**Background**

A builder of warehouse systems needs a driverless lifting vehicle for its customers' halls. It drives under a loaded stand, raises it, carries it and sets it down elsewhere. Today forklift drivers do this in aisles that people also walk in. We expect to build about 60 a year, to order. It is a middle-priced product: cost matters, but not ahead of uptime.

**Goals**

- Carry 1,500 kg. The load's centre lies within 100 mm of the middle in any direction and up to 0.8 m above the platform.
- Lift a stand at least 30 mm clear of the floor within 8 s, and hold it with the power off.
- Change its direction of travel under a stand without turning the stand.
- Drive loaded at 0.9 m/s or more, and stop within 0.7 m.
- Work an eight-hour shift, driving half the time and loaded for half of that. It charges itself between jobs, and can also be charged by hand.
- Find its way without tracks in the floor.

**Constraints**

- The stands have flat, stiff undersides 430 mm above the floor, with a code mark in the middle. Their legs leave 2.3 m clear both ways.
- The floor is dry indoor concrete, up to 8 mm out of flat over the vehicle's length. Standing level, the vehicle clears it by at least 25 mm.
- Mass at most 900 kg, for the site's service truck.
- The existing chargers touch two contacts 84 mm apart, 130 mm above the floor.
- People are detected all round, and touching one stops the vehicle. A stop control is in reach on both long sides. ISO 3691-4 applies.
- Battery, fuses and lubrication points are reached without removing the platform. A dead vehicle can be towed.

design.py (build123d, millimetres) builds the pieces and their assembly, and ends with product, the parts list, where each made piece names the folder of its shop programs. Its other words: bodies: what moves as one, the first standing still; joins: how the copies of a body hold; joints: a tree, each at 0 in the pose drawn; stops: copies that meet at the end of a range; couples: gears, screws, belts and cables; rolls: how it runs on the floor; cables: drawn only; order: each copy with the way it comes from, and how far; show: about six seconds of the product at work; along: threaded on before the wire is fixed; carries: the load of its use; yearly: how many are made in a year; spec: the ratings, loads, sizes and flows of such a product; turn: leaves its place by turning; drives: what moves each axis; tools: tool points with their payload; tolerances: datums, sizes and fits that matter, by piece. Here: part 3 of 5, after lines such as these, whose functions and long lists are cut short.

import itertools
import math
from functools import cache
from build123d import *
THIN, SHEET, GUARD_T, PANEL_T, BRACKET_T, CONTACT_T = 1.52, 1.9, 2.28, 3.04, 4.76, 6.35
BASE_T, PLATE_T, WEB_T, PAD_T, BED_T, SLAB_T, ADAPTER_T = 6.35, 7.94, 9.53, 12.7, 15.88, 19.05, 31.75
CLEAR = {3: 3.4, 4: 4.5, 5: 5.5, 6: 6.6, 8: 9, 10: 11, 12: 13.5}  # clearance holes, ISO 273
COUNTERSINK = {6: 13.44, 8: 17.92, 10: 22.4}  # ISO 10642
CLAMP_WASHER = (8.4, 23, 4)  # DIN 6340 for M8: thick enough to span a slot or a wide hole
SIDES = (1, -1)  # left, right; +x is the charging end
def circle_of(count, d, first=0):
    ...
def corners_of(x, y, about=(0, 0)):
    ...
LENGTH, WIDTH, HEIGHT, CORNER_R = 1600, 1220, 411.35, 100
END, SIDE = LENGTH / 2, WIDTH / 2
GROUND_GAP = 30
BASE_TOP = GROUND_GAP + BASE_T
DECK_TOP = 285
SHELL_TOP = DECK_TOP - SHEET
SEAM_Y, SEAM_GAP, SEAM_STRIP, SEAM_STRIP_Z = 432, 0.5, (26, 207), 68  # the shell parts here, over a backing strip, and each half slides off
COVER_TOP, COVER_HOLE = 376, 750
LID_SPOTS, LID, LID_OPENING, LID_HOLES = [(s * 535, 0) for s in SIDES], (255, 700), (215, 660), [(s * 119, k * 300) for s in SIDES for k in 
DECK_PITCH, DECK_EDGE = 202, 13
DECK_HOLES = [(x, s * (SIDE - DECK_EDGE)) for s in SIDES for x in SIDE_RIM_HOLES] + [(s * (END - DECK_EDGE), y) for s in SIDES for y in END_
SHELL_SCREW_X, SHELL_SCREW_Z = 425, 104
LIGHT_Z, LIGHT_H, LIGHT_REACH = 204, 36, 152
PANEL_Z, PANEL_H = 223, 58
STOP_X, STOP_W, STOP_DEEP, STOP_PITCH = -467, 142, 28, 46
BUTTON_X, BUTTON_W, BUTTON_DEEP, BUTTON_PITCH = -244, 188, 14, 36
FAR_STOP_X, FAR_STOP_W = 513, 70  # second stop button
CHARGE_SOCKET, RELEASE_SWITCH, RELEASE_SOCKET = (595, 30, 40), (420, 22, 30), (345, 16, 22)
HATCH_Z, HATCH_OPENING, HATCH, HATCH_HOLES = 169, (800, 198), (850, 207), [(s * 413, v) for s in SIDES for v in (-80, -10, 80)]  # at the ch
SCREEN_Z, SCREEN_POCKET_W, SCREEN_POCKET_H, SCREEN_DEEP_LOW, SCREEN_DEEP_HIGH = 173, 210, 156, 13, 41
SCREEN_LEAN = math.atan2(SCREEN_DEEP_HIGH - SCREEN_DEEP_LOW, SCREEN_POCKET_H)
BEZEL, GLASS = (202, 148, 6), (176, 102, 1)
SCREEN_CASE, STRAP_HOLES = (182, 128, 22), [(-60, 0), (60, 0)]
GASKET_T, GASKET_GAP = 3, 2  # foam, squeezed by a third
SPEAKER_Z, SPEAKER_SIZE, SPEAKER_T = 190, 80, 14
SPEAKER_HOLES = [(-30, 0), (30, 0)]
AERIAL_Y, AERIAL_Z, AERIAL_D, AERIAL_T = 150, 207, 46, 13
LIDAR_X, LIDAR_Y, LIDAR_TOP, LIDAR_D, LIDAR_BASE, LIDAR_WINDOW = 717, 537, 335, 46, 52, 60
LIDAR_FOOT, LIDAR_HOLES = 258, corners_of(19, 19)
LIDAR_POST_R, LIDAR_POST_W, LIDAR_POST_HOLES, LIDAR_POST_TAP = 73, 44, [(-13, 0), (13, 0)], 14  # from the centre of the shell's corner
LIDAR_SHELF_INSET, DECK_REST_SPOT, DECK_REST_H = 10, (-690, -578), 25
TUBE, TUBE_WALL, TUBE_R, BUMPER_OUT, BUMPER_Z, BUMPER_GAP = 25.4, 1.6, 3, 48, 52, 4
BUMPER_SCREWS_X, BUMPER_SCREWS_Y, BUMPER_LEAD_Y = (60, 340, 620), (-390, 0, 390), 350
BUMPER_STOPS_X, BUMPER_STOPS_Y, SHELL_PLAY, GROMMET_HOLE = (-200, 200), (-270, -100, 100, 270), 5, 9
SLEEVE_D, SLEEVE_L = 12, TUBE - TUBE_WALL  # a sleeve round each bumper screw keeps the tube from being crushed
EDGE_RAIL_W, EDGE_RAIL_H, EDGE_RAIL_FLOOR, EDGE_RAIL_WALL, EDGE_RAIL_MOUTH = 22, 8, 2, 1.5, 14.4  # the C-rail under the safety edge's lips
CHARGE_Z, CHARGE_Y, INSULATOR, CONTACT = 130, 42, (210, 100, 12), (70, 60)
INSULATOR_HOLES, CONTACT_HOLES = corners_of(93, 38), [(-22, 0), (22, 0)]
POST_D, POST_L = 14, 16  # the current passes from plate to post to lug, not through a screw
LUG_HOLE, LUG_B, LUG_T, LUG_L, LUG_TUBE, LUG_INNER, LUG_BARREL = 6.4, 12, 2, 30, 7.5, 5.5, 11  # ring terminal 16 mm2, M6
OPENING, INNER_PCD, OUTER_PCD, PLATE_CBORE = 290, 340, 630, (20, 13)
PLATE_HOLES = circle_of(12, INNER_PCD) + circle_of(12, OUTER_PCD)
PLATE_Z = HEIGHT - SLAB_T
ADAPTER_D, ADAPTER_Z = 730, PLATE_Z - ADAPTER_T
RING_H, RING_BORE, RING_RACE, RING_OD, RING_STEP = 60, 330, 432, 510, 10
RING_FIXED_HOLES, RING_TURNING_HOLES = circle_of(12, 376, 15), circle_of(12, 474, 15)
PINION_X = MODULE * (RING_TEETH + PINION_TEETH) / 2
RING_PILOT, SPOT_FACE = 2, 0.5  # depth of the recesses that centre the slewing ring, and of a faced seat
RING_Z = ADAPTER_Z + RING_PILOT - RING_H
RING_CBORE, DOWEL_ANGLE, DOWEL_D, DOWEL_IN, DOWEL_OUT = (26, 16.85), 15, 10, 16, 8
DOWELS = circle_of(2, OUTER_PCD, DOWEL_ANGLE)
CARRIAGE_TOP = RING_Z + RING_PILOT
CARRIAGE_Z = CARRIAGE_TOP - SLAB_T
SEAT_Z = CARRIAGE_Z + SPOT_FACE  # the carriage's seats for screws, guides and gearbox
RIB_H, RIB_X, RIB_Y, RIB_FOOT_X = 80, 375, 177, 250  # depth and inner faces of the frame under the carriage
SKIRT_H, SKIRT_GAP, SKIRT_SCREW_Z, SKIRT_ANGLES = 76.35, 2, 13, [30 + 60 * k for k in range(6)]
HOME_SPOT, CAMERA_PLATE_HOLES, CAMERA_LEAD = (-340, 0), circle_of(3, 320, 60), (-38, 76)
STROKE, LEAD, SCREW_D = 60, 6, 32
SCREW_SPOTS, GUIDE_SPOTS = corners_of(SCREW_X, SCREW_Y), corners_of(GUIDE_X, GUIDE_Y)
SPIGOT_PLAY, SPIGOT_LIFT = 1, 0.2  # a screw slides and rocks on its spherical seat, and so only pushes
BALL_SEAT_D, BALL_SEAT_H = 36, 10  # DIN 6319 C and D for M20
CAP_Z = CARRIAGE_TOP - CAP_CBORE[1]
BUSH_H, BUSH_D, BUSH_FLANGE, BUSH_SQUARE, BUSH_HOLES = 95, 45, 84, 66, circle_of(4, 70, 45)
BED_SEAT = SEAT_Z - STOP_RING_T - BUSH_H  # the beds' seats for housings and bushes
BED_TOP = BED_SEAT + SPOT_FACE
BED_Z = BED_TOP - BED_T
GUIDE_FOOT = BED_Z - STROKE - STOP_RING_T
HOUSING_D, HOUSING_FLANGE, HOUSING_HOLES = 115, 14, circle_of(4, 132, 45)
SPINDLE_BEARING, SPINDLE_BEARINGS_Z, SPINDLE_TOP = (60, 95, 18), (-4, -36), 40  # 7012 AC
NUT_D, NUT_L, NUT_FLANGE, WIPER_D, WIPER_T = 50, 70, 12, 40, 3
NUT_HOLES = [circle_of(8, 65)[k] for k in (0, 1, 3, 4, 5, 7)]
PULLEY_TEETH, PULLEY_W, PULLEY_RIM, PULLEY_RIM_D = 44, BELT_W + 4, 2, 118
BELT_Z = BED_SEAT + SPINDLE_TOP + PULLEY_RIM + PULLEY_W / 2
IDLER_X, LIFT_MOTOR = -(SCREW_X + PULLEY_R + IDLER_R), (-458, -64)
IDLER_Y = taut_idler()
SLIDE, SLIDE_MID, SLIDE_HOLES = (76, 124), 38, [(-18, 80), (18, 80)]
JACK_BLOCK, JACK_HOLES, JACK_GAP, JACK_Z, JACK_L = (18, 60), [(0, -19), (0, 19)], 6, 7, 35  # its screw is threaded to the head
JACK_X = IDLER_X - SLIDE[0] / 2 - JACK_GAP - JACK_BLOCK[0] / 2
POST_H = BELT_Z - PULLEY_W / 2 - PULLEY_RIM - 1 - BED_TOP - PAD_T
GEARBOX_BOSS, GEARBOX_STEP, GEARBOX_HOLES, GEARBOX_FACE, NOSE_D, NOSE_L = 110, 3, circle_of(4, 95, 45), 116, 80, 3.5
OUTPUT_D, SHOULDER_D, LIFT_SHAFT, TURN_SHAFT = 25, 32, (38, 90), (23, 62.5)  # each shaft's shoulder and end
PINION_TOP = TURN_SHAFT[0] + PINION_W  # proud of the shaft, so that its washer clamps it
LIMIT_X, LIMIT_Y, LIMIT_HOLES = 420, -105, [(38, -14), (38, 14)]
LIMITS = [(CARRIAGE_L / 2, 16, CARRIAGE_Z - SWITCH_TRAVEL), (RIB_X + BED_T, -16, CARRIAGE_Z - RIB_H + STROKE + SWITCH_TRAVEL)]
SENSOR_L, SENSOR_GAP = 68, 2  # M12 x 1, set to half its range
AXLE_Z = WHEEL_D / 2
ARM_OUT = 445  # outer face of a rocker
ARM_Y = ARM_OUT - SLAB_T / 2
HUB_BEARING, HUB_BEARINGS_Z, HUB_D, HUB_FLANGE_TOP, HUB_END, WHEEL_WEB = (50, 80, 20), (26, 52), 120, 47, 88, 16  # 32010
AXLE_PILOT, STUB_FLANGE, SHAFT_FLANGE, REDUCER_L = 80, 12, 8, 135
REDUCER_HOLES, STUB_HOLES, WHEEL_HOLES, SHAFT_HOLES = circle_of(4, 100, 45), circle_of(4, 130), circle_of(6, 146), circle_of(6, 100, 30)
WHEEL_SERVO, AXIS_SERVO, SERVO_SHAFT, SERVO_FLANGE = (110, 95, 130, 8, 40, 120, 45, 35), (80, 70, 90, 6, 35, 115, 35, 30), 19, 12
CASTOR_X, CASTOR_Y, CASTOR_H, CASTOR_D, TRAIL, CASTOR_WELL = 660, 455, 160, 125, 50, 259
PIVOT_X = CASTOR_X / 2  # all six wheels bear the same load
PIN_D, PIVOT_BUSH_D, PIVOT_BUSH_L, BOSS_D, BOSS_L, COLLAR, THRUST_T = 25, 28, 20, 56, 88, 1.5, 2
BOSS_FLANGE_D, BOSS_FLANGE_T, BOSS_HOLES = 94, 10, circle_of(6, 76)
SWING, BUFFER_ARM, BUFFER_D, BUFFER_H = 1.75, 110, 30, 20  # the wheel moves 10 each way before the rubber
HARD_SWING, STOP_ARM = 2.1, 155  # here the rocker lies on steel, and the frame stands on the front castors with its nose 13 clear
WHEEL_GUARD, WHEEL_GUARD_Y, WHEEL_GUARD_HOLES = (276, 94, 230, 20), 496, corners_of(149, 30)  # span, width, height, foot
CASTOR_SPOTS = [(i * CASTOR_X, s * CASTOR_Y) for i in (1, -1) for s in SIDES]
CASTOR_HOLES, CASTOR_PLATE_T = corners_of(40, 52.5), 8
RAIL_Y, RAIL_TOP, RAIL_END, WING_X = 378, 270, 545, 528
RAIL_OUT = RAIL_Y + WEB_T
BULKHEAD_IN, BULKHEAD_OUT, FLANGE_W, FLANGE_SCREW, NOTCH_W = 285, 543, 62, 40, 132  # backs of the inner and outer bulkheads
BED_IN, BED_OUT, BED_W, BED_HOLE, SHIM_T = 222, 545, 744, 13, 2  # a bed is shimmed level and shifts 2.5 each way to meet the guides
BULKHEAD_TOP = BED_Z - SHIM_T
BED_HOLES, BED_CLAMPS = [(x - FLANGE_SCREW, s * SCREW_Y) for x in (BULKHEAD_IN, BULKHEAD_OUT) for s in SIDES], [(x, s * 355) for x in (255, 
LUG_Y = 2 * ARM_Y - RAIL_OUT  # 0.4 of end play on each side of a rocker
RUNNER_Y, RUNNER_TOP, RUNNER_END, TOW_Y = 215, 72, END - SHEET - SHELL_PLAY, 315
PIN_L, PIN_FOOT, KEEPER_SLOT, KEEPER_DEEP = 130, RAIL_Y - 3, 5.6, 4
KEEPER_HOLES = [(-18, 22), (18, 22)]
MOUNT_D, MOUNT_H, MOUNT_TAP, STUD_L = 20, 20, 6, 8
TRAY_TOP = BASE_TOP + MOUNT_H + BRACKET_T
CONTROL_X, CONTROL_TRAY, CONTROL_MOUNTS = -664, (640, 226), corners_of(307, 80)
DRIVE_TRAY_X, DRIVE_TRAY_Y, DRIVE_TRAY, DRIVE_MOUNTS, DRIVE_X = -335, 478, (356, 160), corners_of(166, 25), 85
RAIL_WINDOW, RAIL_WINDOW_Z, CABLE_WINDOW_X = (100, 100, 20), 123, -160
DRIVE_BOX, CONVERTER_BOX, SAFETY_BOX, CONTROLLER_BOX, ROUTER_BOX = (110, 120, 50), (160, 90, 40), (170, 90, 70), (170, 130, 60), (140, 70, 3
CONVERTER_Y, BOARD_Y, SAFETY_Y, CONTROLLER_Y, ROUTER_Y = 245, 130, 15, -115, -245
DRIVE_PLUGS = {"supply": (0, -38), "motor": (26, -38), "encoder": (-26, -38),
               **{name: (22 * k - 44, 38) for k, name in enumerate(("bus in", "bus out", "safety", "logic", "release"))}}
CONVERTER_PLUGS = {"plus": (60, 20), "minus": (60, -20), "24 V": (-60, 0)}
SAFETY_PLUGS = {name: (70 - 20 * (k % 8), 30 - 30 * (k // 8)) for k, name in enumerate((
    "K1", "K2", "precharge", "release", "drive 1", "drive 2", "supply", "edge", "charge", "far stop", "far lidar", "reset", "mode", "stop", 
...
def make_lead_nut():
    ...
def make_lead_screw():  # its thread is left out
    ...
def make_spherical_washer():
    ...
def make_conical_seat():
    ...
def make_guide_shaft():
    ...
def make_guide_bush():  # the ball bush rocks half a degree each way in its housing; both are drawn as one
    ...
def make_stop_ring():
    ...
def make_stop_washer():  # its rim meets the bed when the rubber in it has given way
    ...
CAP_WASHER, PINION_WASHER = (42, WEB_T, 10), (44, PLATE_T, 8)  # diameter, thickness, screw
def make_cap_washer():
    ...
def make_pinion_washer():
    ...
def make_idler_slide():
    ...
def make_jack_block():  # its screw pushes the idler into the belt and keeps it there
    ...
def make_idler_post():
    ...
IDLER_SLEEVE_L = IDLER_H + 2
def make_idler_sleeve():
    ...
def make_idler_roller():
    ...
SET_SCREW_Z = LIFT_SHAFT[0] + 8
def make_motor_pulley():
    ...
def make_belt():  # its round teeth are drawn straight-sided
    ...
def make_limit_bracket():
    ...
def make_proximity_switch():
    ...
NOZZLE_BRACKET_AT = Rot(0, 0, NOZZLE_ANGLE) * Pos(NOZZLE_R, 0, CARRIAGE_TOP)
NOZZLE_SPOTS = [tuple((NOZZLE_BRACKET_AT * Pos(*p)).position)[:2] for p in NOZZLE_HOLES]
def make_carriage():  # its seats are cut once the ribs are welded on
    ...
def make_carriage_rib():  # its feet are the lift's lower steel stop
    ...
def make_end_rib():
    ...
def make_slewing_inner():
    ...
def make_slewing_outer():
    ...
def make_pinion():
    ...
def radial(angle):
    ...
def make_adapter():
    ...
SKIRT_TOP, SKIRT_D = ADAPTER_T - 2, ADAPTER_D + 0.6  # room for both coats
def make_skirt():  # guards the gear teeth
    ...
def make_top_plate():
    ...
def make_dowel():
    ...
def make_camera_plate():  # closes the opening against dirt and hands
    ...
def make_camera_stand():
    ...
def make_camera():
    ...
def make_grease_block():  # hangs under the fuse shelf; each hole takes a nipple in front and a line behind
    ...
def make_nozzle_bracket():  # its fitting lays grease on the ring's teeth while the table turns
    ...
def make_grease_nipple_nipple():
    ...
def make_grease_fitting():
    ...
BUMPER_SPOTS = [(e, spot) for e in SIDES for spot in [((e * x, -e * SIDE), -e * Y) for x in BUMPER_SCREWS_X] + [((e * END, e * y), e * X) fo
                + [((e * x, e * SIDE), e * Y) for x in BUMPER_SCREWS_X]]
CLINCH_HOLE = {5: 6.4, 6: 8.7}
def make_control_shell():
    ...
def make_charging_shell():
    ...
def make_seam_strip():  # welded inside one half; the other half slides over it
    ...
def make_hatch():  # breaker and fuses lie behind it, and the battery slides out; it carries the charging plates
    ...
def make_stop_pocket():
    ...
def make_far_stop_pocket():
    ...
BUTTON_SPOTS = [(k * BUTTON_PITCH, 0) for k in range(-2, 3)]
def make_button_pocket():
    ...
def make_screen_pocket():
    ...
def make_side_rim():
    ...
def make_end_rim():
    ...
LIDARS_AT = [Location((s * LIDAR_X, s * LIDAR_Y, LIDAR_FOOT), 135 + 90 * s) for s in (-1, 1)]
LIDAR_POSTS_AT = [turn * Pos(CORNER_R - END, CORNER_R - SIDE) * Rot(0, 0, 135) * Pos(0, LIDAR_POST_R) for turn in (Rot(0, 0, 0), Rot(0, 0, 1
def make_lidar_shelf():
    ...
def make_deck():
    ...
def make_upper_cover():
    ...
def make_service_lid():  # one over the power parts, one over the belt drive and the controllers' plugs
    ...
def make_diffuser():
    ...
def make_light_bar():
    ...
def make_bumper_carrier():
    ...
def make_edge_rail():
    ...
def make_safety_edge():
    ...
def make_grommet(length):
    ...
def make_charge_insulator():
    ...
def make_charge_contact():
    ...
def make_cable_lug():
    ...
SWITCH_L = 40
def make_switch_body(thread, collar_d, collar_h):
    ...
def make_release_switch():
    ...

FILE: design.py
@cache
def make_panel_socket(size):  # with its cap on
    _, thread, collar = size
    with BuildPart() as socket:
        revolve(lathe_section([(thread - 3, -SWITCH_L, -14), (thread, -14, 0), (collar, 0, 4), (thread, 4, 7), (collar - 2, 7, 18)]), Axis.Z)
    return socket.part


@cache
def make_stop_head():
    with BuildPart() as head:
        disc(40, 19, 31)
        fillet(head.edges().sort_by(Axis.Z)[-1], 4)
        disc(24, 12, 19)
        disc(12, -4, 12)
    return head.part


@cache
def make_knob():
    with BuildPart() as knob:
        revolve(lathe_section([(12, -4, 10), (24, 10, 18), (29, 18, 28)]), Axis.Z)
        with Locations((0, 0, 23)), PolarLocations(15.2, 16):
            Cylinder(1.4, 10, mode=CUT)
    return knob.part


BUTTON_CENTRE = (10, 3, 4)  # a steel disc inside the lit ring: diameter, from z, to z


@cache
def make_button_cap():
    with BuildPart() as cap:
        revolve(lathe_section([(12, -4, 2.5), (16, 2.5, 4)]), Axis.Z)
        drill(*BUTTON_CENTRE)
    return cap.part


@cache
def make_button_centre():
    with BuildPart() as centre:
        disc(*BUTTON_CENTRE)
    return centre.part


@cache
def make_screen_case():
    with BuildPart() as case:
        with BuildSketch():
            RectangleRounded(*BEZEL[:2], 4)
        extrude(amount=BEZEL[2])
        chamfer(case.edges().group_by(Axis.Z)[-1], 1.5)
        block(*GLASS[:2], BEZEL[2] - 2 * GLASS[2], BEZEL[2], mode=CUT)
        block(*SCREEN_CASE[:2], -SCREEN_CASE[2], 0)
        drill(4, -SCREEN_CASE[2], -SCREEN_CASE[2] + 9, STRAP_HOLES)
    return case.part


@cache
def make_screen_glass():
    with BuildPart() as glass:
        block(*GLASS[:2], BEZEL[2] - 2 * GLASS[2], BEZEL[2] - GLASS[2])
    return glass.part


@cache
def make_screen_gasket():
    with BuildPart() as gasket:
        block(BEZEL[0] - 4, BEZEL[1] - 4, -GASKET_T, 0)
        block(*SCREEN_CASE[:2], -GASKET_T, 0, mode=CUT)
    return gasket.part


@cache
def make_screen_strap():
    x, z = SCREEN_CASE[0] / 2 + 4, -SCREEN_CASE[2] - THIN / 2
    with BuildPart() as strap:
        extrude(bent_section([(-x, -SHEET - GASKET_GAP), (-x, z), (x, z), (x, -SHEET - GASKET_GAP)], THIN, THIN, Plane.XZ), amount=20, both=True)
        drill(CLEAR[4], z - THIN, z + THIN, STRAP_HOLES)
    return strap.part


@cache
def make_speaker():
    with BuildPart() as speaker:
        with BuildSketch():
            RectangleRounded(SPEAKER_SIZE, SPEAKER_SIZE, 2)
        extrude(amount=SPEAKER_T)
        chamfer(speaker.edges().group_by(Axis.Z)[-1], 1)
        with BuildSketch(Plane.XY.offset(SPEAKER_T)):
            with GridLocations(1, 6.5, 1, 10):
                SlotOverall(54, 2.5)
        extrude(amount=-2, mode=CUT)
        drill(4, 0, 8, SPEAKER_HOLES)
        disc(12, -10, 0)
    return speaker.part


@cache
def make_aerial():
    with BuildPart() as aerial:
        disc(AERIAL_D - 2, 5, AERIAL_T)
        fillet(aerial.edges().sort_by(Axis.Z)[-1], 3)
        revolve(lathe_section([(16, -14, 0), (AERIAL_D, 0, 5)]), Axis.Z)
    return aerial.part


LIDAR_NECK, LIDAR_H, LIDAR_PLUG = DECK_TOP + 2 - LIDAR_FOOT, LIDAR_TOP - LIDAR_FOOT, (LIDAR_BASE / 2 + 10, 0, 13)


@cache
def make_lidar_body():
    with BuildPart() as lidar:
        with BuildSketch():
            RectangleRounded(LIDAR_BASE, LIDAR_BASE, 4)
        extrude(amount=LIDAR_NECK)
        revolve(lathe_section([(LIDAR_D + 2, LIDAR_NECK, LIDAR_NECK + 6), (LIDAR_D - 2, LIDAR_NECK + 6, LIDAR_H - 16), (LIDAR_D, LIDAR_H - 16, LIDAR_H)]), Axis.Z)
        drill(36, LIDAR_H - 1, LIDAR_H)
        drill(4, 0, 9, LIDAR_HOLES)
        drill(5, LIDAR_NECK - 2, LIDAR_NECK, corners_of(21.5, 21.5))
        rod(14, 10, LIDAR_PLUG, -X)
    return lidar.part


@cache
def make_lidar_seal():  # closes the deck's window round the lidar; drawn free, it is squeezed by a sixth
    with BuildPart() as seal:
        with BuildSketch():
            RectangleRounded(LIDAR_WINDOW + 6, LIDAR_WINDOW + 6, 6)
        extrude(amount=1.5)
        with BuildSketch():
            RectangleRounded(LIDAR_WINDOW + 1.4, LIDAR_WINDOW + 1.4, 3.7)
        extrude(amount=-2 * SHEET)
        with BuildSketch():
            RectangleRounded(LIDAR_BASE - 0.2, LIDAR_BASE - 0.2, 3.9)
        extrude(amount=5, both=True, mode=CUT)
    return seal.part


@cache
def make_lidar_cap():
    with BuildPart() as cap:
        disc(36, LIDAR_H - 1, LIDAR_H)
    return cap.part


# ================================================================ electrics
def tray(size, mounts, taps):
    (l, w), t = size, BRACKET_T
    with BuildPart() as part:
        y, z = w / 2 - t / 2, -t / 2
        extrude(bent_section([(-y, 24), (-y, z), (y, z), (y, 24)], t, t, Plane.YZ), amount=l / 2, both=True)
        drill(CLEAR[6], -t, 0, mounts)
        for d, spots in taps:
            drill(d, -t, 0, spots)
    return part.part


CONTROL_UNITS = [(CONVERTER_BOX, CONVERTER_Y), (SAFETY_BOX, SAFETY_Y), (CONTROLLER_BOX, CONTROLLER_Y), (ROUTER_BOX, ROUTER_Y)]

@cache
def make_control_tray():
    return tray(CONTROL_TRAY, CONTROL_MOUNTS, [(4, [(y + v, u) for box, y in CONTROL_UNITS for u, v in ear_holes(box)]), (3, [(BOARD_Y + v, u) for u, v in BOARD_HOLES])])


@cache
def make_drive_tray():
    return tray(DRIVE_TRAY, DRIVE_MOUNTS, [(4, [(s * DRIVE_X + u, v) for s in SIDES for u, v in ear_holes(DRIVE_BOX)])])


@cache
def make_cable_shelf():
    t = THIN
    with BuildPart() as shelf:
        path = [(t / 2, SHELF_SCREW_Z - 12), (t / 2, SHELF_Z - t / 2), (SHELF_W, SHELF_Z - t / 2), (SHELF_W, SHELF_Z + 28)]
        extrude(bent_section(path, t, t, Plane.YZ), amount=SHELF_L / 2, both=True)
        with BuildSketch(Plane.XY.offset(SHELF_Z)):
            with Locations(*[(s * x, SHELF_W / 2) for s in SIDES for x in (-DRIVE_TRAY_X - DRIVE_X - 20, -DRIVE_TRAY_X + DRIVE_X - 20)]):
                RectangleRounded(110, 52, 8)  # cables drop through to the drives
            with Locations(*[(x, y) for x in (-500, -315, -120, 0, 120, 315, 500) for y in (12, SHELF_W / 2, SHELF_W - 12)]):
                Rectangle(6, 3)  # for cable ties
        extrude(amount=-t, mode=CUT)
        for x in SHELF_HOLES_X:
            rod(CLEAR[5], t, (x, 0, SHELF_SCREW_Z), Y, CUT)
    return shelf.part


@cache
def make_cable_bridge():  # lies on both rails, outside the belt; every cable that crosses the robot is tied on it
    t, y = THIN, BRIDGE_W / 2 - THIN / 2
    with BuildPart() as bridge:
        extrude(bent_section([(-y, t - BRIDGE_LIP), (-y, t / 2), (y, t / 2), (y, t - BRIDGE_LIP)], t, t, Plane.YZ), amount=RAIL_Y - 4, both=True)
        block(2 * RAIL_OUT + 12, BRIDGE_W - 4 * t, 0, t)
        drill(CLEAR[5], 0, t, [(y, 0) for _, y in BRIDGE_SPOTS[:2]])
        block(6, 3, 0, t, [(100 * k, v) for k in range(-3, 4) for v in (-21, 0, 21)], CUT)  # for cable ties
    return bridge.part


@cache
def make_cable_saddle():  # one under the carriage and one on the floor; the carriage's leads are tied to both and loop between them
    span, width, height, foot = SADDLE
    with BuildPart() as saddle:
        extrude(hat_section(span, height, foot, THIN, Plane.YZ), amount=width / 2, both=True)
        drill(CLEAR[5], 0, THIN, SADDLE_HOLES)
        block(6, 3, height - THIN, height, [(0, y) for y in (-28, -9, 9, 28)], CUT)  # for cable ties
    return saddle.part


FUSE_SPOTS = [(FUSE_X + u, FUSE_Y + v) for u, v in FUSE_HOLES]
GREASE_BLOCK_SPOTS = [(GREASE_BLOCK_X + BED_T / 2 + u, FUSE_Y + v) for u, v in GREASE_BLOCK_HOLES]


@cache
def make_fuse_shelf():  # holds the fuse box and the grease block out to the hatch
    with BuildPart() as shelf:
        with BuildSketch():
            with Locations((FUSE_SHELF_X, FUSE_Y)):
                RectangleRounded(*FUSE_SHELF, 6)
            holes(CLEAR[6], FUSE_SHELF_HOLES)
            holes(5, FUSE_SPOTS)
            holes(CLEAR[5], GREASE_BLOCK_SPOTS)
        extrude(amount=PLATE_T)
    return shelf.part


def cased_unit(box, plugs, fins=0):
    l, w, h = box
    with BuildPart() as unit:
        with BuildSketch():
            RectangleRounded(l, w, 3)
        extrude(amount=h)
        block(l + 2 * EAR, w - 8, 0, EAR_T)
        drill(CLEAR[4], 0, EAR_T, ear_holes(box))
        block(16, 16, h, h + PLUG_H, plugs.values())
        if fins:
            block(l, 4, h - 8, h, [(0, 8 * (k - (fins - 1) / 2)) for k in range(fins)], CUT)
    return unit.part


@cache
def make_servo_drive():
    with BuildPart() as drive:
        add(cased_unit(DRIVE_BOX, DRIVE_PLUGS))
        block(4, 12, 6, DRIVE_BOX[2], [(8 * k, s * DRIVE_BOX[1] / 2) for k in range(-5, 6) for s in SIDES], CUT)
    return drive.part


@cache
def make_converter():
    return cased_unit(CONVERTER_BOX, CONVERTER_PLUGS)


@cache
def make_safety_controller():
    return cased_unit(SAFETY_BOX, SAFETY_PLUGS)


@cache
def make_controller():
    return cased_unit(CONTROLLER_BOX, CONTROLLER_PLUGS, 9)


@cache
def make_router():
    return cased_unit(ROUTER_BOX, ROUTER_PLUGS)


@cache
def make_interface_board():  # bare, without its parts and sockets
    with BuildPart() as board:
        with BuildSketch():
            Rectangle(*BOARD[:2])
            holes(3.2, BOARD_HOLES)
        extrude(amount=BOARD[2])
    return board.part


@cache
def make_board_spacer():
    with BuildPart() as spacer:
        with BuildSketch():
            RegularPolygon(2.75, 6, major_radius=False)
        extrude(amount=SPACER_H)
        disc(3, -6, 0)
        drill(3, SPACER_H - 7, SPACER_H)
    return spacer.part


@cache
def make_contactor():
    with BuildPart() as contactor:
        with BuildSketch():
            SlotOverall(82, 22)
            holes(CLEAR[5], CONTACTOR_HOLES)
        extrude(amount=4)
        disc(54, 0, CONTACTOR_H)
        for name, spot in CONTACTOR_PLUGS.items():
            disc(8 if name == "coil" else 14, CONTACTOR_H, CONTACTOR_H + PLUG_H, [spot])
        block(2, 40, CONTACTOR_H, CONTACTOR_H + PLUG_H)
    return contactor.part


@cache
def make_precharge_relay():
    return cased_unit(RELAY_BOX, RELAY_PLUGS)


@cache
def make_brake_chopper():
    with BuildPart() as chopper:
        add(cased_unit(CHOPPER_BOX, CHOPPER_PLUGS))
        block(4, CHOPPER_BOX[1], CHOPPER_BOX[2] - 15, CHOPPER_BOX[2], [(10 * k, 0) for k in range(-6, 5)], CUT)
    return chopper.part


@cache
def make_precharge_resistor():
    l, w, h = RESISTOR
    with BuildPart() as resistor:
        block(l, w, 0, h)
        block(l - 4, w + 30, 0, 4)
        drill(CLEAR[5], 0, 4, RESISTOR_HOLES)
    return resistor.part


@cache
def make_fuse_box():
    l, w, h = FUSE_BOX
    with BuildPart() as box:
        block(l, w, 0, h)
        block(l + 30, 24, 0, 4)
        drill(CLEAR[5], 0, 4, FUSE_HOLES)
        for x, y in FUSE_STUDS.values():
            rod(13, 4, (x, y, FUSE_STUD_Z), X * math.copysign(1, -x))
    return box.part


@cache
def make_power_block():
    with BuildPart() as part:
        block(66, 116, 0, BLOCK_H)
        block(9, 16, 14, 36, [(36.5, y) for y in (-45, -23, 23, 45)])  # the drives' fuses, pulled out toward the hatch once the battery is out
        block(98, 30, 0, 4)
        drill(CLEAR[5], 0, 4, BLOCK_HOLES)
        disc(16, BLOCK_H, BLOCK_H + PLUG_H, BLOCK_STUDS.values())
    return part.part


@cache
def make_battery():
    l, w, h = BATTERY
    with BuildPart() as battery:
        with BuildSketch():
            RectangleRounded(l, w, 6)
        extrude(amount=h)
        block(BATTERY_FOOT, 40, 0, 4, [(l / 2 + BATTERY_FOOT / 2 - 1, y) for _, y in BATTERY_HOLES])
        drill(CLEAR[8], 0, 4, BATTERY_HOLES)
        block(28, BED_T + 1, PEG_Z - 7.3, PEG_Z + 8, [(-l / 2, s * RUNNER_Y) for s in SIDES], CUT)  # for the runners' pegs
        for s, z in BATTERY_PLUGS.values():  # angled plugs
            block(22, 24, z - 12, z + 12, [(l / 2 + 11, s * (BATTERY_PLUG_Y - 12))])
        block(12, 40, 60, 110, [(l / 2 + 6, BATTERY_PLUG_Y - 5)])  # breaker
        handles = [(l / 2, s * 130) for s in SIDES]
        block(48, 120, 88, 102, handles)
        block(17, 100, 88, 102, [(x + 8.5, y) for x, y in handles], CUT)
    return battery.part


# ================================================================ standard fasteners
HEADS = {"ISO4762": {3: (5.5, 3, 2.5), 4: (7, 4, 3), 5: (8.5, 5, 4), 6: (10, 6, 5), 8: (13, 8, 6), 10: (16, 10, 8), 12: (18, 12, 10)},
         "ISO7380": {3: (5.7, 1.65, 2), 4: (7.6, 2.2, 2.5), 5: (9.5, 2.75, 3), 6: (10.5, 3.3, 4), 8: (14, 4.4, 5)},
         "ISO7380-2": {6: (13.6, 3.3, 4)}, "DIN7984": {12: (18, 7, 8)},
         "ISO10642": {6: (COUNTERSINK[6], 0, 4), 8: (COUNTERSINK[8], 0, 5), 10: (COUNTERSINK[10], 0, 6)}, "ISO4026": {6: (6, 0, 3)}}


@cache
def make_screw(name):
    norm, size = name.split()
    d, length = (int(n) for n in size[1:].split("x"))
    head, high, key = HEADS[norm][d]
    top = {"ISO4762": [(d / 2, 0), (head / 2, 0), (head / 2, 0.9 * high), (0.45 * head, high)],
           "ISO7380": [(d / 2, 0), (head / 2, 0), (head / 2, 0.15 * high), (0.45 * head, 0.4 * high), (0.62 * key, high)],
           "ISO7380-2": [(d / 2, 0), (head / 2, 0), (head / 2, 0.35 * high), (0.38 * head, 0.35 * high), (0.62 * key, high)],
           "ISO10642": [(d / 2, (d - head) / 2), (head / 2, 0)], "ISO4026": [(d / 2, 0)]}[{"DIN7984": "ISO4762"}.get(norm, norm)]
    with BuildPart() as screw:
        with BuildSketch(Plane.XZ):
            Polygon((0, -length), (d / 2 - 0.4, -length), (d / 2, 0.4 - length), *top, (0, high), align=None)
        revolve(axis=Axis.Z)
        with BuildSketch(Plane.XY.offset(high)):
            RegularPolygon(key / 2, 6, major_radius=False)
        extrude(amount=-0.55 * (high or d), mode=CUT)
    return screw.part


@cache
def make_nut(d, flats, high):
    with BuildPart() as nut:
        with BuildSketch():
            RegularPolygon(flats / 2, 6, major_radius=False)
            holes(d)
        extrude(amount=high)
    return nut.part


@cache
def make_washer(d, od, t):
    with BuildPart() as washer:
        disc(od, 0, t)
        drill(d, 0, t)
    return washer.part


@cache
def make_clinch_nut(d, od, high):
    with BuildPart() as nut:
        disc(od, 0, high)
        disc(CLINCH_HOLE[d], -0.9, 0)
        drill(d, -0.9, high)
    return nut.part


# ================================================================ places
FLIP = Rot(180, 0, 0)
HOME = [Location()]


def spread(frames, spots=((0, 0),), z=0, turn=Location()):
    return [at * Pos(x, y, z) * turn for at in frames for x, y in spots]


def lengthwise(y, t, x=0, z=0):
    """A plate that stands along x, its middle at y."""
    return frame_at((x, y + t / 2, z), -Y, X)


def on_wall(spot, z, out):
    return frame_at((*spot, z), out, UP.cross(out))


def on_edge(spot, z, way, t):
    """A plate that stands on its edge and runs from a spot along a way."""
    return frame_at((*spot, z), way.cross(UP), way) * Pos(0, 0, -t / 2)


AXLES = [frame_at((0, s * ARM_OUT, AXLE_Z), s * Y, X) for s in SIDES]
REDUCERS = spread(AXLES, z=-SLAB_T)
WHEEL_SERVOS = spread(REDUCERS, z=-REDUCER_L, turn=Rot(0, 0, 180))
PIVOTS = [frame_at((PIVOT_X, s * ARM_Y, AXLE_Z), s * Y, -s * X) for s in SIDES]
KEEPERS = spread(PIVOTS, z=LUG_Y + WEB_T - ARM_Y)
CASTORS = spread(HOME, CASTOR_SPOTS, CASTOR_H)
SPINDLES, GUIDES = spread(HOME, SCREW_SPOTS, BED_SEAT), spread(HOME, GUIDE_SPOTS, BED_SEAT)
LEAD_NUTS = spread(SPINDLES, z=SPINDLE_TOP + PULLEY_RIM + PULLEY_W)
LIFT_BOX, TURN_BOX = [Pos(*LIFT_MOTOR, BED_Z)], [Location((PINION_X, 0, SEAT_Z), 180)]
AXIS_SERVOS = [at * GEARBOX_SERVO_AT for at in LIFT_BOX + TURN_BOX]
SLIDE_AT = Pos(IDLER_X, IDLER_Y, BED_TOP)
IDLER_AT = SLIDE_AT * Pos(0, 0, PAD_T + POST_H)
HALVES = [Rot(0, 0, 0), Rot(0, 0, 180)]
CAPS = spread(HOME, SCREW_SPOTS, CAP_Z + SPIGOT_LIFT) + spread(HOME, GUIDE_SPOTS, CAP_Z)
GREASE_BLOCK_AT = [on_wall((GREASE_BLOCK_X, FUSE_Y), BED_TOP, X)]
NIPPLES = spread(GREASE_BLOCK_AT, GREASE_PORTS, BED_T) + [frame_at(way * RING_NIPPLE_R + UP * (RING_Z + RING_NIPPLE_Z), -way) for way in map(radial, RING_NIPPLES)]
# At the feet of the four lead screws, at the gear, and behind the block
FITTINGS = spread(HOME, SCREW_SPOTS, SEAT_Z + SCREW_FOOT, FLIP) + [NOZZLE_BRACKET_AT * frame_at((BRACKET_T, 0, NOZZLE_Z), X)] + spread(GREASE_BLOCK_AT, GREASE_PORTS, turn=FLIP)
LIDS = spread(HOME, LID_SPOTS, COVER_TOP)
LIGHTS = [Pos(x, y, LIGHT_Z) * Rot(0, 0, 90 * k) * Pos(-END, -SIDE) for k, (x, y) in enumerate(corners_of(END, SIDE))]
STOP_PANEL, BUTTON_PANEL = [on_wall((STOP_X, STOP_DEEP - SIDE), PANEL_Z, -Y)], [on_wall((BUTTON_X, BUTTON_DEEP - SIDE), PANEL_Z, -Y)]
FAR_PANEL = [on_wall((FAR_STOP_X, SIDE - STOP_DEEP), PANEL_Z, Y)]
SCREEN_PANEL = [on_wall((0, (SCREEN_DEEP_LOW + SCREEN_DEEP_HIGH) / 2 - SIDE), SCREEN_Z, -Y) * Rot(-math.degrees(SCREEN_LEAN), 0, 0)]
SCREEN = spread(SCREEN_PANEL, z=GASKET_GAP)
STOPS, KNOBS, BUTTONS = spread(STOP_PANEL, [(-STOP_PITCH, 0)]) + FAR_PANEL, spread(STOP_PANEL, [(0, 0), (STOP_PITCH, 0)]), spread(BUTTON_PANEL, BUTTON_SPOTS)
SPEAKER, AERIALS = [on_wall((-END, 0), SPEAKER_Z, -X)], [on_wall((-END, s * AERIAL_Y), AERIAL_Z, -X) for s in SIDES]
HATCH_AT, CHARGER = [on_wall((END, 0), HATCH_Z, X)], [on_wall((END + SHEET, 0), CHARGE_Z, X)]
SERVICE = [on_wall((x, SIDE), PANEL_Z, Y) for x, *_ in (CHARGE_SOCKET, RELEASE_SWITCH, RELEASE_SOCKET)]
CONTACTS = spread(CHARGER, [(s * CHARGE_Y, 0) for s in SIDES], INSULATOR[2])
LUGS = spread(CONTACTS, z=-POST_L, turn=Rot(0, 180, 0) * Rot(0, 0, 90))
BUMPER_FIXINGS = [on_wall(spot, BUMPER_Z, way) for _, (spot, way) in BUMPER_SPOTS]
BUMPER_STOPS = ([on_edge((s * (END - SHEET - SHELL_PLAY), y), BASE_TOP, -s * X, WEB_T) for s in SIDES for y in BUMPER_STOPS_Y]
                + [on_edge((x, s * (SIDE - SHEET - SHELL_PLAY)), BASE_TOP, -s * Y, WEB_T) for s in SIDES for x in BUMPER_STOPS_X])
SHELL_FIXINGS = [on_wall((x, y), SHELL_SCREW_Z, Y * math.copysign(1, y)) for x, y in corners_of(SHELL_SCREW_X, SIDE)]
DRIVES = [Location((DRIVE_TRAY_X + i * DRIVE_X, s * DRIVE_TRAY_Y, TRAY_TOP), 90 - 90 * s) for s in SIDES for i in (1, -1)]  # left wheel, turn, right wheel, lift
CONVERTER, SAFETY, CONTROLLER, ROUTER = ([Pos(CONTROL_X, y, TRAY_TOP)] for _, y in CONTROL_UNITS)
BOARD_AT = [Pos(CONTROL_X, BOARD_Y, TRAY_TOP + SPACER_H)]
CONTACTORS, RELAY, BLOCK = (spread(HOME, [(POWER_X, y) for y in ys], BED_TOP) for ys in (CONTACTOR_Y, [RELAY_Y], [BLOCK_Y]))
CONTACTORS += [Pos(*SOCKET_CONTACTOR, BASE_TOP)]
CHOPPER, FUSES = [Location((POWER_X, CHOPPER_Y, BED_TOP), 90)], [Pos(FUSE_X, FUSE_Y, BED_TOP + PLATE_T)]
BATTERY_AT = [Pos(BATTERY_X, 0, RUNNER_TOP)]
SADDLES = [Location((*FLOOR_SADDLE, BASE_TOP), 90), Pos(*CARRIAGE_SADDLE, CARRIAGE_Z - PANEL_T) * Rot(0, 180, 0)]
SHELVES = [Location((0, s * RAIL_OUT, 0), 90 - 90 * s) for s in SIDES]
CAMERAS = [Pos(0, 0, BASE_TOP + STAND_H) * Rot(0, 180, 0), Location((0, 0, CARRIAGE_Z), 180)]
SENSORS = [frame_at((x + SENSOR_GAP, LIMIT_Y + y, z), -X) for x, y, z in LIMITS] + [Pos(*HOME_SPOT, ADAPTER_Z - 8 - SENSOR_GAP)]

# Screws: standard and places. All that go into metal get medium thread locker.
SCREWS = {
    "Keeper screw": ("ISO4762 M6x14", spread(KEEPERS, KEEPER_HOLES, BRACKET_T)),
    "Boss screw": ("ISO4762 M8x25", spread(PIVOTS, BOSS_HOLES, BOSS_FACE)),
    "Castor screw": ("ISO4762 M10x20", spread(CASTORS, CASTOR_HOLES, -CASTOR_PLATE_T, FLIP)),
    "Wheel servo screw": ("ISO4762 M8x25", spread(WHEEL_SERVOS, circle_of(4, WHEEL_SERVO[2], 45), -SERVO_FLANGE, FLIP)),
    "Reducer screw": ("ISO4762 M10x35", spread(AXLES, REDUCER_HOLES)),
    "Stub screw": ("ISO4762 M12x30", spread(AXLES, STUB_HOLES, STUB_FLANGE)),
    "Drive shaft screw": ("ISO4762 M8x20", spread(AXLES, SHAFT_HOLES, HUB_END + SHAFT_FLANGE)),
    "Wheel screw": ("ISO4762 M10x30", spread(AXLES, WHEEL_HOLES, HUB_FLANGE_TOP + WHEEL_WEB)),
    "Housing screw": ("ISO4762 M8x25", spread(SPINDLES, HOUSING_HOLES, HOUSING_FLANGE)),
    "Lead nut screw": ("ISO4762 M8x60", spread(LEAD_NUTS, NUT_HOLES, NUT_FLANGE)),
    "Bush screw": ("ISO4762 M6x20", spread(GUIDES, BUSH_HOLES, 10)),
    "Stop screw": ("ISO4762 M12x30", spread(HOME, GUIDE_SPOTS, GUIDE_FOOT - PAD_T, FLIP)),
    "Carriage screw": ("ISO10642 M10x30", spread(CAPS, z=CAP_WASHER[1])),
    "Axis servo screw": ("ISO4762 M6x25", spread(AXIS_SERVOS, circle_of(4, AXIS_SERVO[2], 45), -SERVO_FLANGE, FLIP)),
    "Lift gearbox screw": ("ISO4762 M8x30", spread(LIFT_BOX, GEARBOX_HOLES, BED_T - SPOT_FACE)),
    "Turn gearbox screw": ("ISO7380 M8x30", spread(TURN_BOX, GEARBOX_HOLES, SLAB_T - SPOT_FACE)),
    "Jack block screw": ("ISO4762 M8x30", spread(HOME, JACK_SPOTS, BED_TOP + BED_T)),
    "Slide screw": ("ISO4762 M8x30", spread(HOME, SLIDE_SPOTS, BED_TOP + PAD_T + CLAMP_WASHER[2])),
    "Idler screw": ("ISO4762 M12x80", spread([IDLER_AT], z=IDLER_SLEEVE_L)),
    "Jack screw": (f"ISO4762 M8x{JACK_L}", [SLIDE_AT * frame_at((-SLIDE[0] / 2 - JACK_L, 0, JACK_Z), -X)]),
    "Bed screw": ("ISO4762 M8x30", spread(HALVES, BED_HOLES, BED_TOP + CLAMP_WASHER[2])),
    "Pulley set screw": ("ISO4026 M6x12", [LIFT_BOX[0] * frame_at((-OUTPUT_D / 2 - 11.99, 0, SET_SCREW_Z), -X)]),
    "Input set screw": (f"ISO4026 M6x{GRUB_L}", [at * frame_at((0.01 - SERVO_SHAFT / 2 - GRUB_L, 0, GRUB_Z), -X) for at in WHEEL_SERVOS + AXIS_SERVOS]),
    "Limit bracket screw": ("ISO4762 M6x20", spread(HOME, LIMIT_SPOTS, BED_TOP + BRACKET_T)),
    "Ring screw": ("ISO4762 M12x55", spread(HOME, RING_FIXED_HOLES, RING_Z + RING_H - RING_STEP - 13)),
    "Pinion screw": ("ISO10642 M8x20", spread(TURN_BOX, z=PINION_TOP + PINION_WASHER[1])),
    "Adapter screw": ("DIN7984 M12x35", spread(HOME, RING_TURNING_HOLES, PLATE_Z - RING_CBORE[1] + 2.5)),
    "Home flag": ("ISO4762 M8x16", spread(HOME, [HOME_SPOT], ADAPTER_Z, FLIP)),
    "Skirt screw": ("ISO7380 M5x10", [frame_at(radial(a) * (SKIRT_D / 2 + THIN) + UP * (ADAPTER_Z + SKIRT_SCREW_Z), radial(a)) for a in SKIRT_ANGLES]),
    "Plate screw": ("ISO4762 M12x30", spread(HOME, PLATE_HOLES, HEIGHT - PLATE_CBORE[1])),
    "Camera plate screw": ("ISO4762 M6x20", spread(HOME, CAMERA_PLATE_HOLES, CARRIAGE_Z - PANEL_T, FLIP)),
    "Camera screw": ("ISO7380 M4x10", spread(CAMERAS, CAMERA_HOLES, -PANEL_T, FLIP)),
    "Stand screw": ("ISO4762 M6x10", spread(HOME, STAND_HOLES, BASE_TOP + PANEL_T)),
    "Tray screw": ("ISO7380 M6x10", spread(HOME, MOUNT_SPOTS, TRAY_TOP)),
    "Unit screw": ("ISO4762 M4x8", spread(DRIVES, ear_holes(DRIVE_BOX), EAR_T) + [at for box, y in CONTROL_UNITS for at in spread([Pos(CONTROL_X, y, TRAY_TOP)], ear_holes(box), EAR_T)]),
    "Board screw": ("ISO7380 M3x6", spread(BOARD_AT, BOARD_HOLES, BOARD[2])),
    "Power screw": ("ISO4762 M5x16", spread(HOME, POWER_SPOTS, BED_TOP + 4)),
    "Power unit screw": ("ISO4762 M4x12", spread(HOME, POWER_UNIT_SPOTS, BED_TOP + EAR_T)),
    "Socket contactor screw": ("ISO4762 M5x10", spread(HOME, SOCKET_CONTACTOR_SPOTS, BASE_TOP + 4)),
    "Grease block screw": ("ISO4762 M5x16", spread(HOME, GREASE_BLOCK_SPOTS, BED_TOP + PLATE_T)),
    "Nozzle screw": ("ISO4762 M5x16", spread(HOME, NOZZLE_SPOTS, CARRIAGE_TOP + BRACKET_T)),
    "Fuse shelf screw": ("ISO4762 M6x20", spread(HOME, FUSE_SHELF_HOLES, BED_TOP + PLATE_T)),
    "Fuse box screw": ("ISO4762 M5x10", spread(FUSES, FUSE_HOLES, 4)),
    "Battery screw": ("ISO4762 M8x16", spread(BATTERY_AT, BATTERY_HOLES, 4)),
    "Shelf screw": ("ISO7380 M5x10", [at * frame_at((x, THIN, SHELF_SCREW_Z), Y) for at in SHELVES for x in SHELF_HOLES_X]),
    "Strap screw": ("ISO7380 M4x8", spread(SCREEN, STRAP_HOLES, -SCREEN_CASE[2] - THIN, FLIP)),
    "Speaker screw": ("ISO7380 M4x8", spread(SPEAKER, SPEAKER_HOLES, -SHEET, FLIP)),
    "Lidar screw": ("ISO4762 M4x12", spread(LIDARS_AT, LIDAR_HOLES, -BRACKET_T, FLIP)),
    "Lidar shelf screw": ("ISO4762 M5x16", spread(LIDAR_POSTS_AT, LIDAR_POST_HOLES, LIDAR_FOOT)),
    "Insulator screw": ("ISO7380 M5x16", spread(CHARGER, INSULATOR_HOLES, INSULATOR[2])),
    "Contact screw": ("ISO10642 M6x25", spread(CONTACTS, CONTACT_HOLES, CONTACT_T)),
    "Terminal screw": ("ISO10642 M6x30", spread(CONTACTS, z=CONTACT_T)),
    "Cable bridge screw": ("ISO7380 M5x10", spread(HOME, BRIDGE_SPOTS, RAIL_TOP + THIN)),
    "Saddle screw": ("ISO7380 M5x8", spread(SADDLES, SADDLE_HOLES, THIN)),
    "Guard screw": ("ISO7380 M5x8", spread(HOME, WHEEL_GUARD_SPOTS, BASE_TOP + THIN)),
    "Bracket screw": ("ISO4762 M8x20", spread(HOME, BRACKET_SPOTS, BASE_TOP + BASE_T + CLAMP_WASHER[2])),
    "Hatch screw": ("ISO7380 M5x8", spread(HATCH_AT, HATCH_HOLES, SHEET)),
    "Lid screw": ("ISO7380 M5x8", spread(LIDS, LID_HOLES, THIN)),

    "Bumper screw": ("ISO7380-2 M6x35", spread(BUMPER_FIXINGS, z=TUBE + EDGE_RAIL_FLOOR)),
    "Shell screw": ("ISO7380 M8x12", SHELL_FIXINGS),
    "Deck screw": ("ISO7380 M4x8", spread(HOME, DECK_HOLES, DECK_TOP)),
}


def copies(piece, places):
    return [at * piece for at in places]


def screws(name):
    return copies(make_screw(SCREWS[name][0]), SCREWS[name][1])


if __name__ == "__main__":
    assembly = Compound(children=[
        Pos(0, 0, GROUND_GAP) * make_base_plate(),  # Base plate-1
        *[lengthwise(s * (RAIL_Y + WEB_T / 2), WEB_T) * make_rail() for s in SIDES],  # Rail
        *copies(make_bulkhead(), spread(HALVES, [(BULKHEAD_OUT, 0)]) + [Pos(BULKHEAD_IN, 0, 0)]),  # Bulkhead
        HALVES[1] * Pos(BULKHEAD_IN, 0, 0) * make_cross_rib(),  # Cross rib-1
        Pos(0, 0, BED_Z) * make_power_bed(),  # Power bed-1
        Location((0, 0, BED_Z), 180) * make_motor_bed(),  # Motor bed-1
        *copies(make_washer(9, 40, SHIM_T), spread(HALVES, BED_HOLES, BULKHEAD_TOP)),  # Bed shim
        *copies(make_washer(*CLAMP_WASHER), spread(HALVES, BED_HOLES, BED_TOP)),  # Bed washer
        *[on_edge((WEB_T / 2 - WING_X, s * RAIL_OUT), 0, s * Y, WEB_T) * make_wing() for s in SIDES],  # Wing
        *copies(make_castor_pad(), CASTORS[2:]),  # Castor pad
        *[lengthwise(s * (LUG_Y + WEB_T / 2), WEB_T, PIVOT_X, AXLE_Z) * make_pivot_lug() for s in SIDES],  # Pivot lug
        *[Pos(PIVOT_X, s * (RAIL_OUT + LUG_Y) / 2, BASE_TOP) * make_pivot_saddle() for s in SIDES],  # Pivot saddle
        *[on_edge((PIVOT_X + i * STOP_ARM, s * RAIL_OUT), BASE_TOP, s * Y, SLAB_T) * make_rocker_stop() for s in SIDES for i in (-1, 1)],  # Rocker stop
        *copies(make_castor_guard(), spread(HOME, CASTOR_SPOTS, GROUND_GAP)),  # Castor guard
        *[Pos(0, s * WHEEL_GUARD_Y, BASE_TOP) * make_wheel_guard() for s in SIDES],  # Wheel guard
        *[lengthwise(s * RUNNER_Y, BED_T) * make_battery_runner() for s in SIDES],  # Battery runner
        *[lengthwise(s * TOW_Y, WEB_T) * make_tow_lug() for s in SIDES],  # Tow lug
        *copies(make_shell_bracket(), BRACKETS_AT),  # Shell bracket
        *copies(make_washer(*CLAMP_WASHER), spread(HOME, BRACKET_SPOTS, BASE_TOP + BASE_T)),  # Bracket washer
        *copies(make_bumper_stop(), BUMPER_STOPS),  # Bumper stop
        *[at * on_edge((0, 0), BASE_TOP, X, WEB_T) * make_lidar_post() for at in LIDAR_POSTS_AT],  # Lidar post
        *copies(make_base_plug(), spread(HOME, GUIDE_SPOTS, GROUND_GAP)),  # Base plug
        *[on_wall((CABLE_WINDOW_X, s * RAIL_OUT), RAIL_WINDOW_Z, s * Y) * make_edge_liner() for s in SIDES],  # Edge liner
        *[lengthwise(s * ARM_Y, SLAB_T) * make_rocker_arm() for s in SIDES],  # Rocker arm
        *copies(make_rocker_pad(), CASTORS[:2]),  # Rocker pad
        *copies(make_rocker_boss(), PIVOTS),  # Rocker boss
        *[at * turn * Pos(0, 0, BOSS_L / 2) * make_pivot_bush() for at in PIVOTS for turn in (Location(), FLIP)],  # Pivot bush
        *[at * turn * Pos(0, 0, LUG_Y - ARM_Y - THRUST_T) * make_washer(PIN_D + 0.1, 35, THRUST_T) for at in PIVOTS for turn in (Location(), FLIP)],  # Thrust washer
        *copies(make_pivot_pin(), spread(PIVOTS, z=PIN_FOOT - ARM_Y)),  # Pivot pin
        *copies(make_keeper(), KEEPERS),  # Keeper
        *copies(make_rubber_buffer(BUFFER_D, BUFFER_H, 8, False), spread(HOME, BUFFER_SPOTS, BASE_TOP)),  # Rocker buffer
        *copies(make_castor_plate(), CASTORS),  # Castor plate
        *copies(make_castor_fork(), CASTORS),  # Castor fork
        *[frame_at((x - TRAIL, y, CASTOR_D / 2), s * Y) * make_castor_wheel() for x, y in CASTOR_SPOTS for s in SIDES],  # Castor wheel
        *copies(make_reducer_housing(), REDUCERS),  # Reducer housing
        *copies(make_reducer_output(), REDUCERS),  # Reducer output
        *copies(make_reducer_input(), REDUCERS),  # Reducer input
        *copies(make_servo_stator(WHEEL_SERVO), WHEEL_SERVOS),  # Wheel servo stator
        *copies(make_servo_rotor(WHEEL_SERVO), WHEEL_SERVOS),  # Wheel servo rotor
        *copies(make_servo_brake(WHEEL_SERVO), WHEEL_SERVOS),  # Wheel servo brake
        *copies(make_servo_encoder(WHEEL_SERVO), WHEEL_SERVOS),  # Wheel servo encoder
        *copies(make_stub_axle(), AXLES),  # Stub axle
        *copies(make_wheel_hub(), AXLES),  # Wheel hub
        *[at * Pos(0, 0, z) * make_bearing_ring(HUB_BEARING, False) for at in AXLES for z in HUB_BEARINGS_Z],  # Hub bearing cone
        *[at * Pos(0, 0, z) * make_bearing_ring(HUB_BEARING, True) for at in AXLES for z in HUB_BEARINGS_Z],  # Hub bearing cup
        *copies(make_hub_spacer(), spread(AXLES, z=HUB_BEARINGS_Z[0] + HUB_BEARING[2])),  # Hub spacer
        *copies(make_hub_seal(), spread(AXLES, z=15)),  # Hub seal
        *copies(make_lock_nut(HUB_BEARING[0]), spread(AXLES, z=HUB_BEARINGS_Z[1] + HUB_BEARING[2] + 11, turn=FLIP)),  # Hub lock nut
        *copies(make_drive_shaft(), AXLES),  # Drive shaft
        *copies(make_shaft_plug(), spread(AXLES, z=HUB_END + SHAFT_FLANGE)),  # Shaft plug
        *copies(make_wheel_centre(), AXLES),  # Wheel centre
        *copies(make_drive_tyre(), AXLES),  # Drive tyre
        *copies(make_spindle_housing(), SPINDLES),  # Spindle housing
        *[at * Pos(0, 0, z) * make_bearing_ring(SPINDLE_BEARING, False) for at in SPINDLES for z in SPINDLE_BEARINGS_Z],  # Spindle bearing inner
        *[at * Pos(0, 0, z) * make_bearing_ring(SPINDLE_BEARING, True) for at in SPINDLES for z in SPINDLE_BEARINGS_Z],  # Spindle bearing outer
        *copies(make_nut_spindle(), SPINDLES),  # Nut spindle
        *copies(make_lock_nut(SPINDLE_BEARING[0]), spread(SPINDLES, z=SPINDLE_BEARINGS_Z[1] - 11)),  # Spindle lock nut
        *copies(make_nut_pulley(), spread(SPINDLES, z=SPINDLE_TOP)),  # Nut pulley
        *copies(make_lead_nut(), LEAD_NUTS),  # Lead nut
        *[at * Pos(0, 0, z) * make_washer(SCREW_D, WIPER_D, WIPER_T) for at in LEAD_NUTS for z in WIPERS_Z],  # Nut wiper
        *copies(make_lead_screw(), spread(HOME, SCREW_SPOTS, SEAT_Z)),  # Lead screw
        *copies(make_spherical_washer(), spread(HOME, SCREW_SPOTS, SEAT_Z - BALL_SEAT_H)),  # Spherical washer
        *copies(make_conical_seat(), spread(HOME, SCREW_SPOTS, SEAT_Z - BALL_SEAT_H)),  # Conical seat
        *copies(make_guide_bush(), GUIDES),  # Guide bush
        *copies(make_guide_shaft(), spread(HOME, GUIDE_SPOTS, SEAT_Z)),  # Guide shaft
        *copies(make_stop_ring(), spread(GUIDES, z=BUSH_H) + spread(HOME, GUIDE_SPOTS, GUIDE_FOOT)),  # Stop ring
        *copies(make_stop_washer(), spread(HOME, GUIDE_SPOTS, GUIDE_FOOT - PAD_T)),  # Stop washer
        *copies(make_gearbox_housing(), LIFT_BOX),  # Lift gearbox housing
        *copies(make_gearbox_output(*LIFT_SHAFT), LIFT_BOX),  # Lift gearbox output
        AXIS_SERVOS[0] * make_gearbox_input(),  # Lift gearbox input-1
        *copies(make_gearbox_housing(), TURN_BOX),  # Turn gearbox housing
        *copies(make_gearbox_output(*TURN_SHAFT), TURN_BOX),  # Turn gearbox output
        AXIS_SERVOS[1] * make_gearbox_input(),  # Turn gearbox input-1
        *copies(make_servo_stator(AXIS_SERVO), AXIS_SERVOS),  # Axis servo stator
        *copies(make_servo_rotor(AXIS_SERVO), AXIS_SERVOS),  # Axis servo rotor
        *copies(make_servo_brake(AXIS_SERVO), AXIS_SERVOS),  # Axis servo brake
        *copies(make_servo_encoder(AXIS_SERVO), AXIS_SERVOS),  # Axis servo encoder
        *copies(make_motor_pulley(), LIFT_BOX),  # Motor pulley
        SLIDE_AT * make_idler_slide(),  # Idler slide-1
        Pos(JACK_X, IDLER_Y, BED_TOP) * make_jack_block(),  # Jack block-1
        SLIDE_AT * Pos(0, 0, PAD_T) * make_idler_post(),  # Idler post-1
        *copies(make_washer(*CLAMP_WASHER), spread(HOME, SLIDE_SPOTS, BED_TOP + PAD_T)),  # Slide washer
        IDLER_AT * make_idler_sleeve(),  # Idler sleeve-1
        IDLER_AT * make_idler_roller(),  # Idler roller-1
        Pos(0, 0, BELT_Z) * make_belt(),  # Belt-1
        Pos(LIMIT_X, LIMIT_Y, BED_TOP) * make_limit_bracket(),  # Limit bracket-1
        *copies(make_proximity_switch(), SENSORS),  # Proximity switch
        *copies(make_nut(12, 17, 4), [frame_at((x, LIMIT_Y + y, z), X) for x in (LIMIT_X + BRACKET_T, LIMIT_X - 4) for _, y, z in LIMITS] + [Pos(*HOME_SPOT, CARRIAGE_TOP)]),  # Switch nut
        Pos(0, 0, CARRIAGE_Z) * make_carriage(),  # Carriage-1
        *[lengthwise(s * (RIB_Y + BED_T / 2), BED_T, z=CARRIAGE_Z) * make_carriage_rib() for s in SIDES],  # Carriage rib
        *[on_wall((s * RIB_X, 0), CARRIAGE_Z, s * X) * make_end_rib() for s in SIDES],  # End rib
        *copies(make_cap_washer(), CAPS),  # Cap washer
        Pos(0, 0, RING_Z) * make_slewing_inner(),  # Slewing ring inner-1
        Pos(0, 0, RING_Z) * make_slewing_outer(),  # Slewing ring outer-1
        *copies(make_pinion(), spread(TURN_BOX, z=TURN_SHAFT[0])),  # Pinion
        *copies(make_pinion_washer(), spread(TURN_BOX, z=PINION_TOP)),  # Pinion washer
        NOZZLE_BRACKET_AT * make_nozzle_bracket(),  # Nozzle bracket-1
        *copies(make_grease_block(), GREASE_BLOCK_AT),  # Grease block
        *copies(make_grease_nipple_nipple(), NIPPLES),  # Grease nipple
        *copies(make_grease_fitting(), FITTINGS),  # Grease fitting
        Pos(0, 0, ADAPTER_Z) * make_adapter(),  # Adapter-1
        *copies(make_washer(13, 24, 2.5), spread(HOME, RING_TURNING_HOLES, PLATE_Z - RING_CBORE[1])),  # Adapter washer
        *copies(make_dowel(), spread(HOME, DOWELS, PLATE_Z - DOWEL_IN)),  # Plate dowel
        Pos(0, 0, ADAPTER_Z) * make_skirt(),  # Skirt-1
        Pos(0, 0, PLATE_Z) * make_top_plate(),  # Top plate-1
        Pos(0, 0, CARRIAGE_Z - PANEL_T) * make_camera_plate(),  # Camera plate-1
        Pos(*CAMERA_LEAD, CARRIAGE_Z) * make_grommet(6),  # Camera grommet-1
        Pos(0, 0, BASE_TOP) * make_camera_stand(),  # Camera stand-1
        *copies(make_camera(), CAMERAS),  # Code camera
        HALVES[0] * make_control_shell(),  # Control shell-1
        HALVES[1] * make_charging_shell(),  # Charging shell-1
        *[turn * on_wall((SHEET - END, SEAM_Y), SEAM_STRIP_Z, X) * make_seam_strip() for turn in HALVES],  # Seam strip
        *copies(make_hatch(), HATCH_AT),  # Hatch
        *copies(make_clinch_nut(5, 8.7, 2), spread(HATCH_AT, HATCH_HOLES, -SHEET, FLIP)),  # Hatch nut
        SERVICE[0] * make_panel_socket(CHARGE_SOCKET),  # Charge socket-1
        *copies(make_nut(30, 36, 5), spread(SERVICE[:1], z=-SHEET, turn=FLIP)),  # Charge socket nut
        SERVICE[1] * make_release_switch(),  # Release switch-1
        SERVICE[2] * make_panel_socket(RELEASE_SOCKET),  # Release socket-1
        *copies(make_nut(16, 22, 4), spread(SERVICE[2:], z=-SHEET, turn=FLIP)),  # Release socket nut
        *copies(make_stop_pocket(), STOP_PANEL),  # Stop pocket
        *copies(make_far_stop_pocket(), FAR_PANEL),  # Far stop pocket
        *copies(make_button_pocket(), BUTTON_PANEL),  # Button pocket
        *copies(make_screen_pocket(), SCREEN_PANEL),  # Screen pocket
        *copies(make_side_rim(), spread(HALVES, [(0, DECK_EDGE - SIDE)], SHELL_TOP - BRACKET_T)),  # Side rim
        *copies(make_end_rim(), spread(HALVES, [(DECK_EDGE - END, 0)], SHELL_TOP - BRACKET_T, Rot(0, 0, -90))),  # End rim
        *copies(make_lidar_shelf(), spread(HALVES, z=LIDAR_FOOT - BRACKET_T)),  # Lidar shelf
        *copies(make_rubber_buffer(MOUNT_D, DECK_REST_H, 6, False), spread(HALVES, [DECK_REST_SPOT], LIDAR_FOOT)),  # Deck rest
        Pos(0, 0, SHELL_TOP) * make_deck(),  # Deck-1
        Pos(0, 0, COVER_TOP - SHEET) * FLIP * make_upper_cover(),  # Upper cover-1
        *copies(make_service_lid(), LIDS),  # Service lid
        *copies(make_clinch_nut(5, 8.7, 2), spread(LIDS, LID_HOLES, -SHEET, FLIP)),  # Lid nut
        *copies(make_diffuser(), LIGHTS),  # Diffuser
        *copies(make_light_bar(), LIGHTS),  # Light bar
        *copies(make_bumper_carrier(), spread(HALVES, z=BUMPER_Z)),  # Bumper carrier
        *copies(make_washer(6.4, SLEEVE_D, SLEEVE_L), spread(BUMPER_FIXINGS, z=TUBE_WALL)),  # Bumper sleeve
        *copies(make_edge_rail(), spread(HALVES, z=BUMPER_Z)),  # Edge rail
        *copies(make_safety_edge(), spread(HALVES, z=BUMPER_Z)),  # Safety edge
        *[on_wall((s * (END + TUBE + EDGE_RAIL_FLOOR), -s * BUMPER_LEAD_Y), BUMPER_Z, s * X) * make_grommet(32) for s in SIDES],  # Bumper grommet
        *copies(make_clinch_nut(6, 11, 4), spread(BUMPER_FIXINGS, z=-SHEET, turn=FLIP)),  # Bumper nut
        *copies(make_charge_insulator(), CHARGER),  # Charge insulator
        *copies(make_charge_contact(), CONTACTS),  # Charge contact
        *copies(make_clinch_nut(5, 8.7, 2), spread(CHARGER, INSULATOR_HOLES, -SHEET, FLIP)),  # Insulator nut
        *copies(make_nut(6, 10, 5.2), spread(CONTACTS, CONTACT_HOLES, -INSULATOR[2], FLIP)),  # Contact nut
        *copies(make_washer(6.4, POST_D, POST_L), spread(CONTACTS, z=-POST_L)),  # Terminal post
        *copies(make_cable_lug(), LUGS),  # Cable lug
        *copies(make_nut(6, 10, 5.2), spread(LUGS, z=LUG_T)),  # Terminal nut
        *copies(make_switch_body(22, 30, 12), STOPS),  # Stop button body
        *copies(make_stop_head(), STOPS),  # Stop button head
        *copies(make_switch_body(22, 30, 10), KNOBS),  # Selector body
        *copies(make_knob(), KNOBS),  # Selector knob
        *copies(make_nut(22, 26, 4), spread(STOPS + KNOBS + SERVICE[1:2], z=-SHEET, turn=FLIP)),  # Switch ring nut
        *copies(make_switch_body(19, 24, 2.5), BUTTONS),  # Button body
        *copies(make_button_cap(), BUTTONS[::4]),  # Yellow button cap
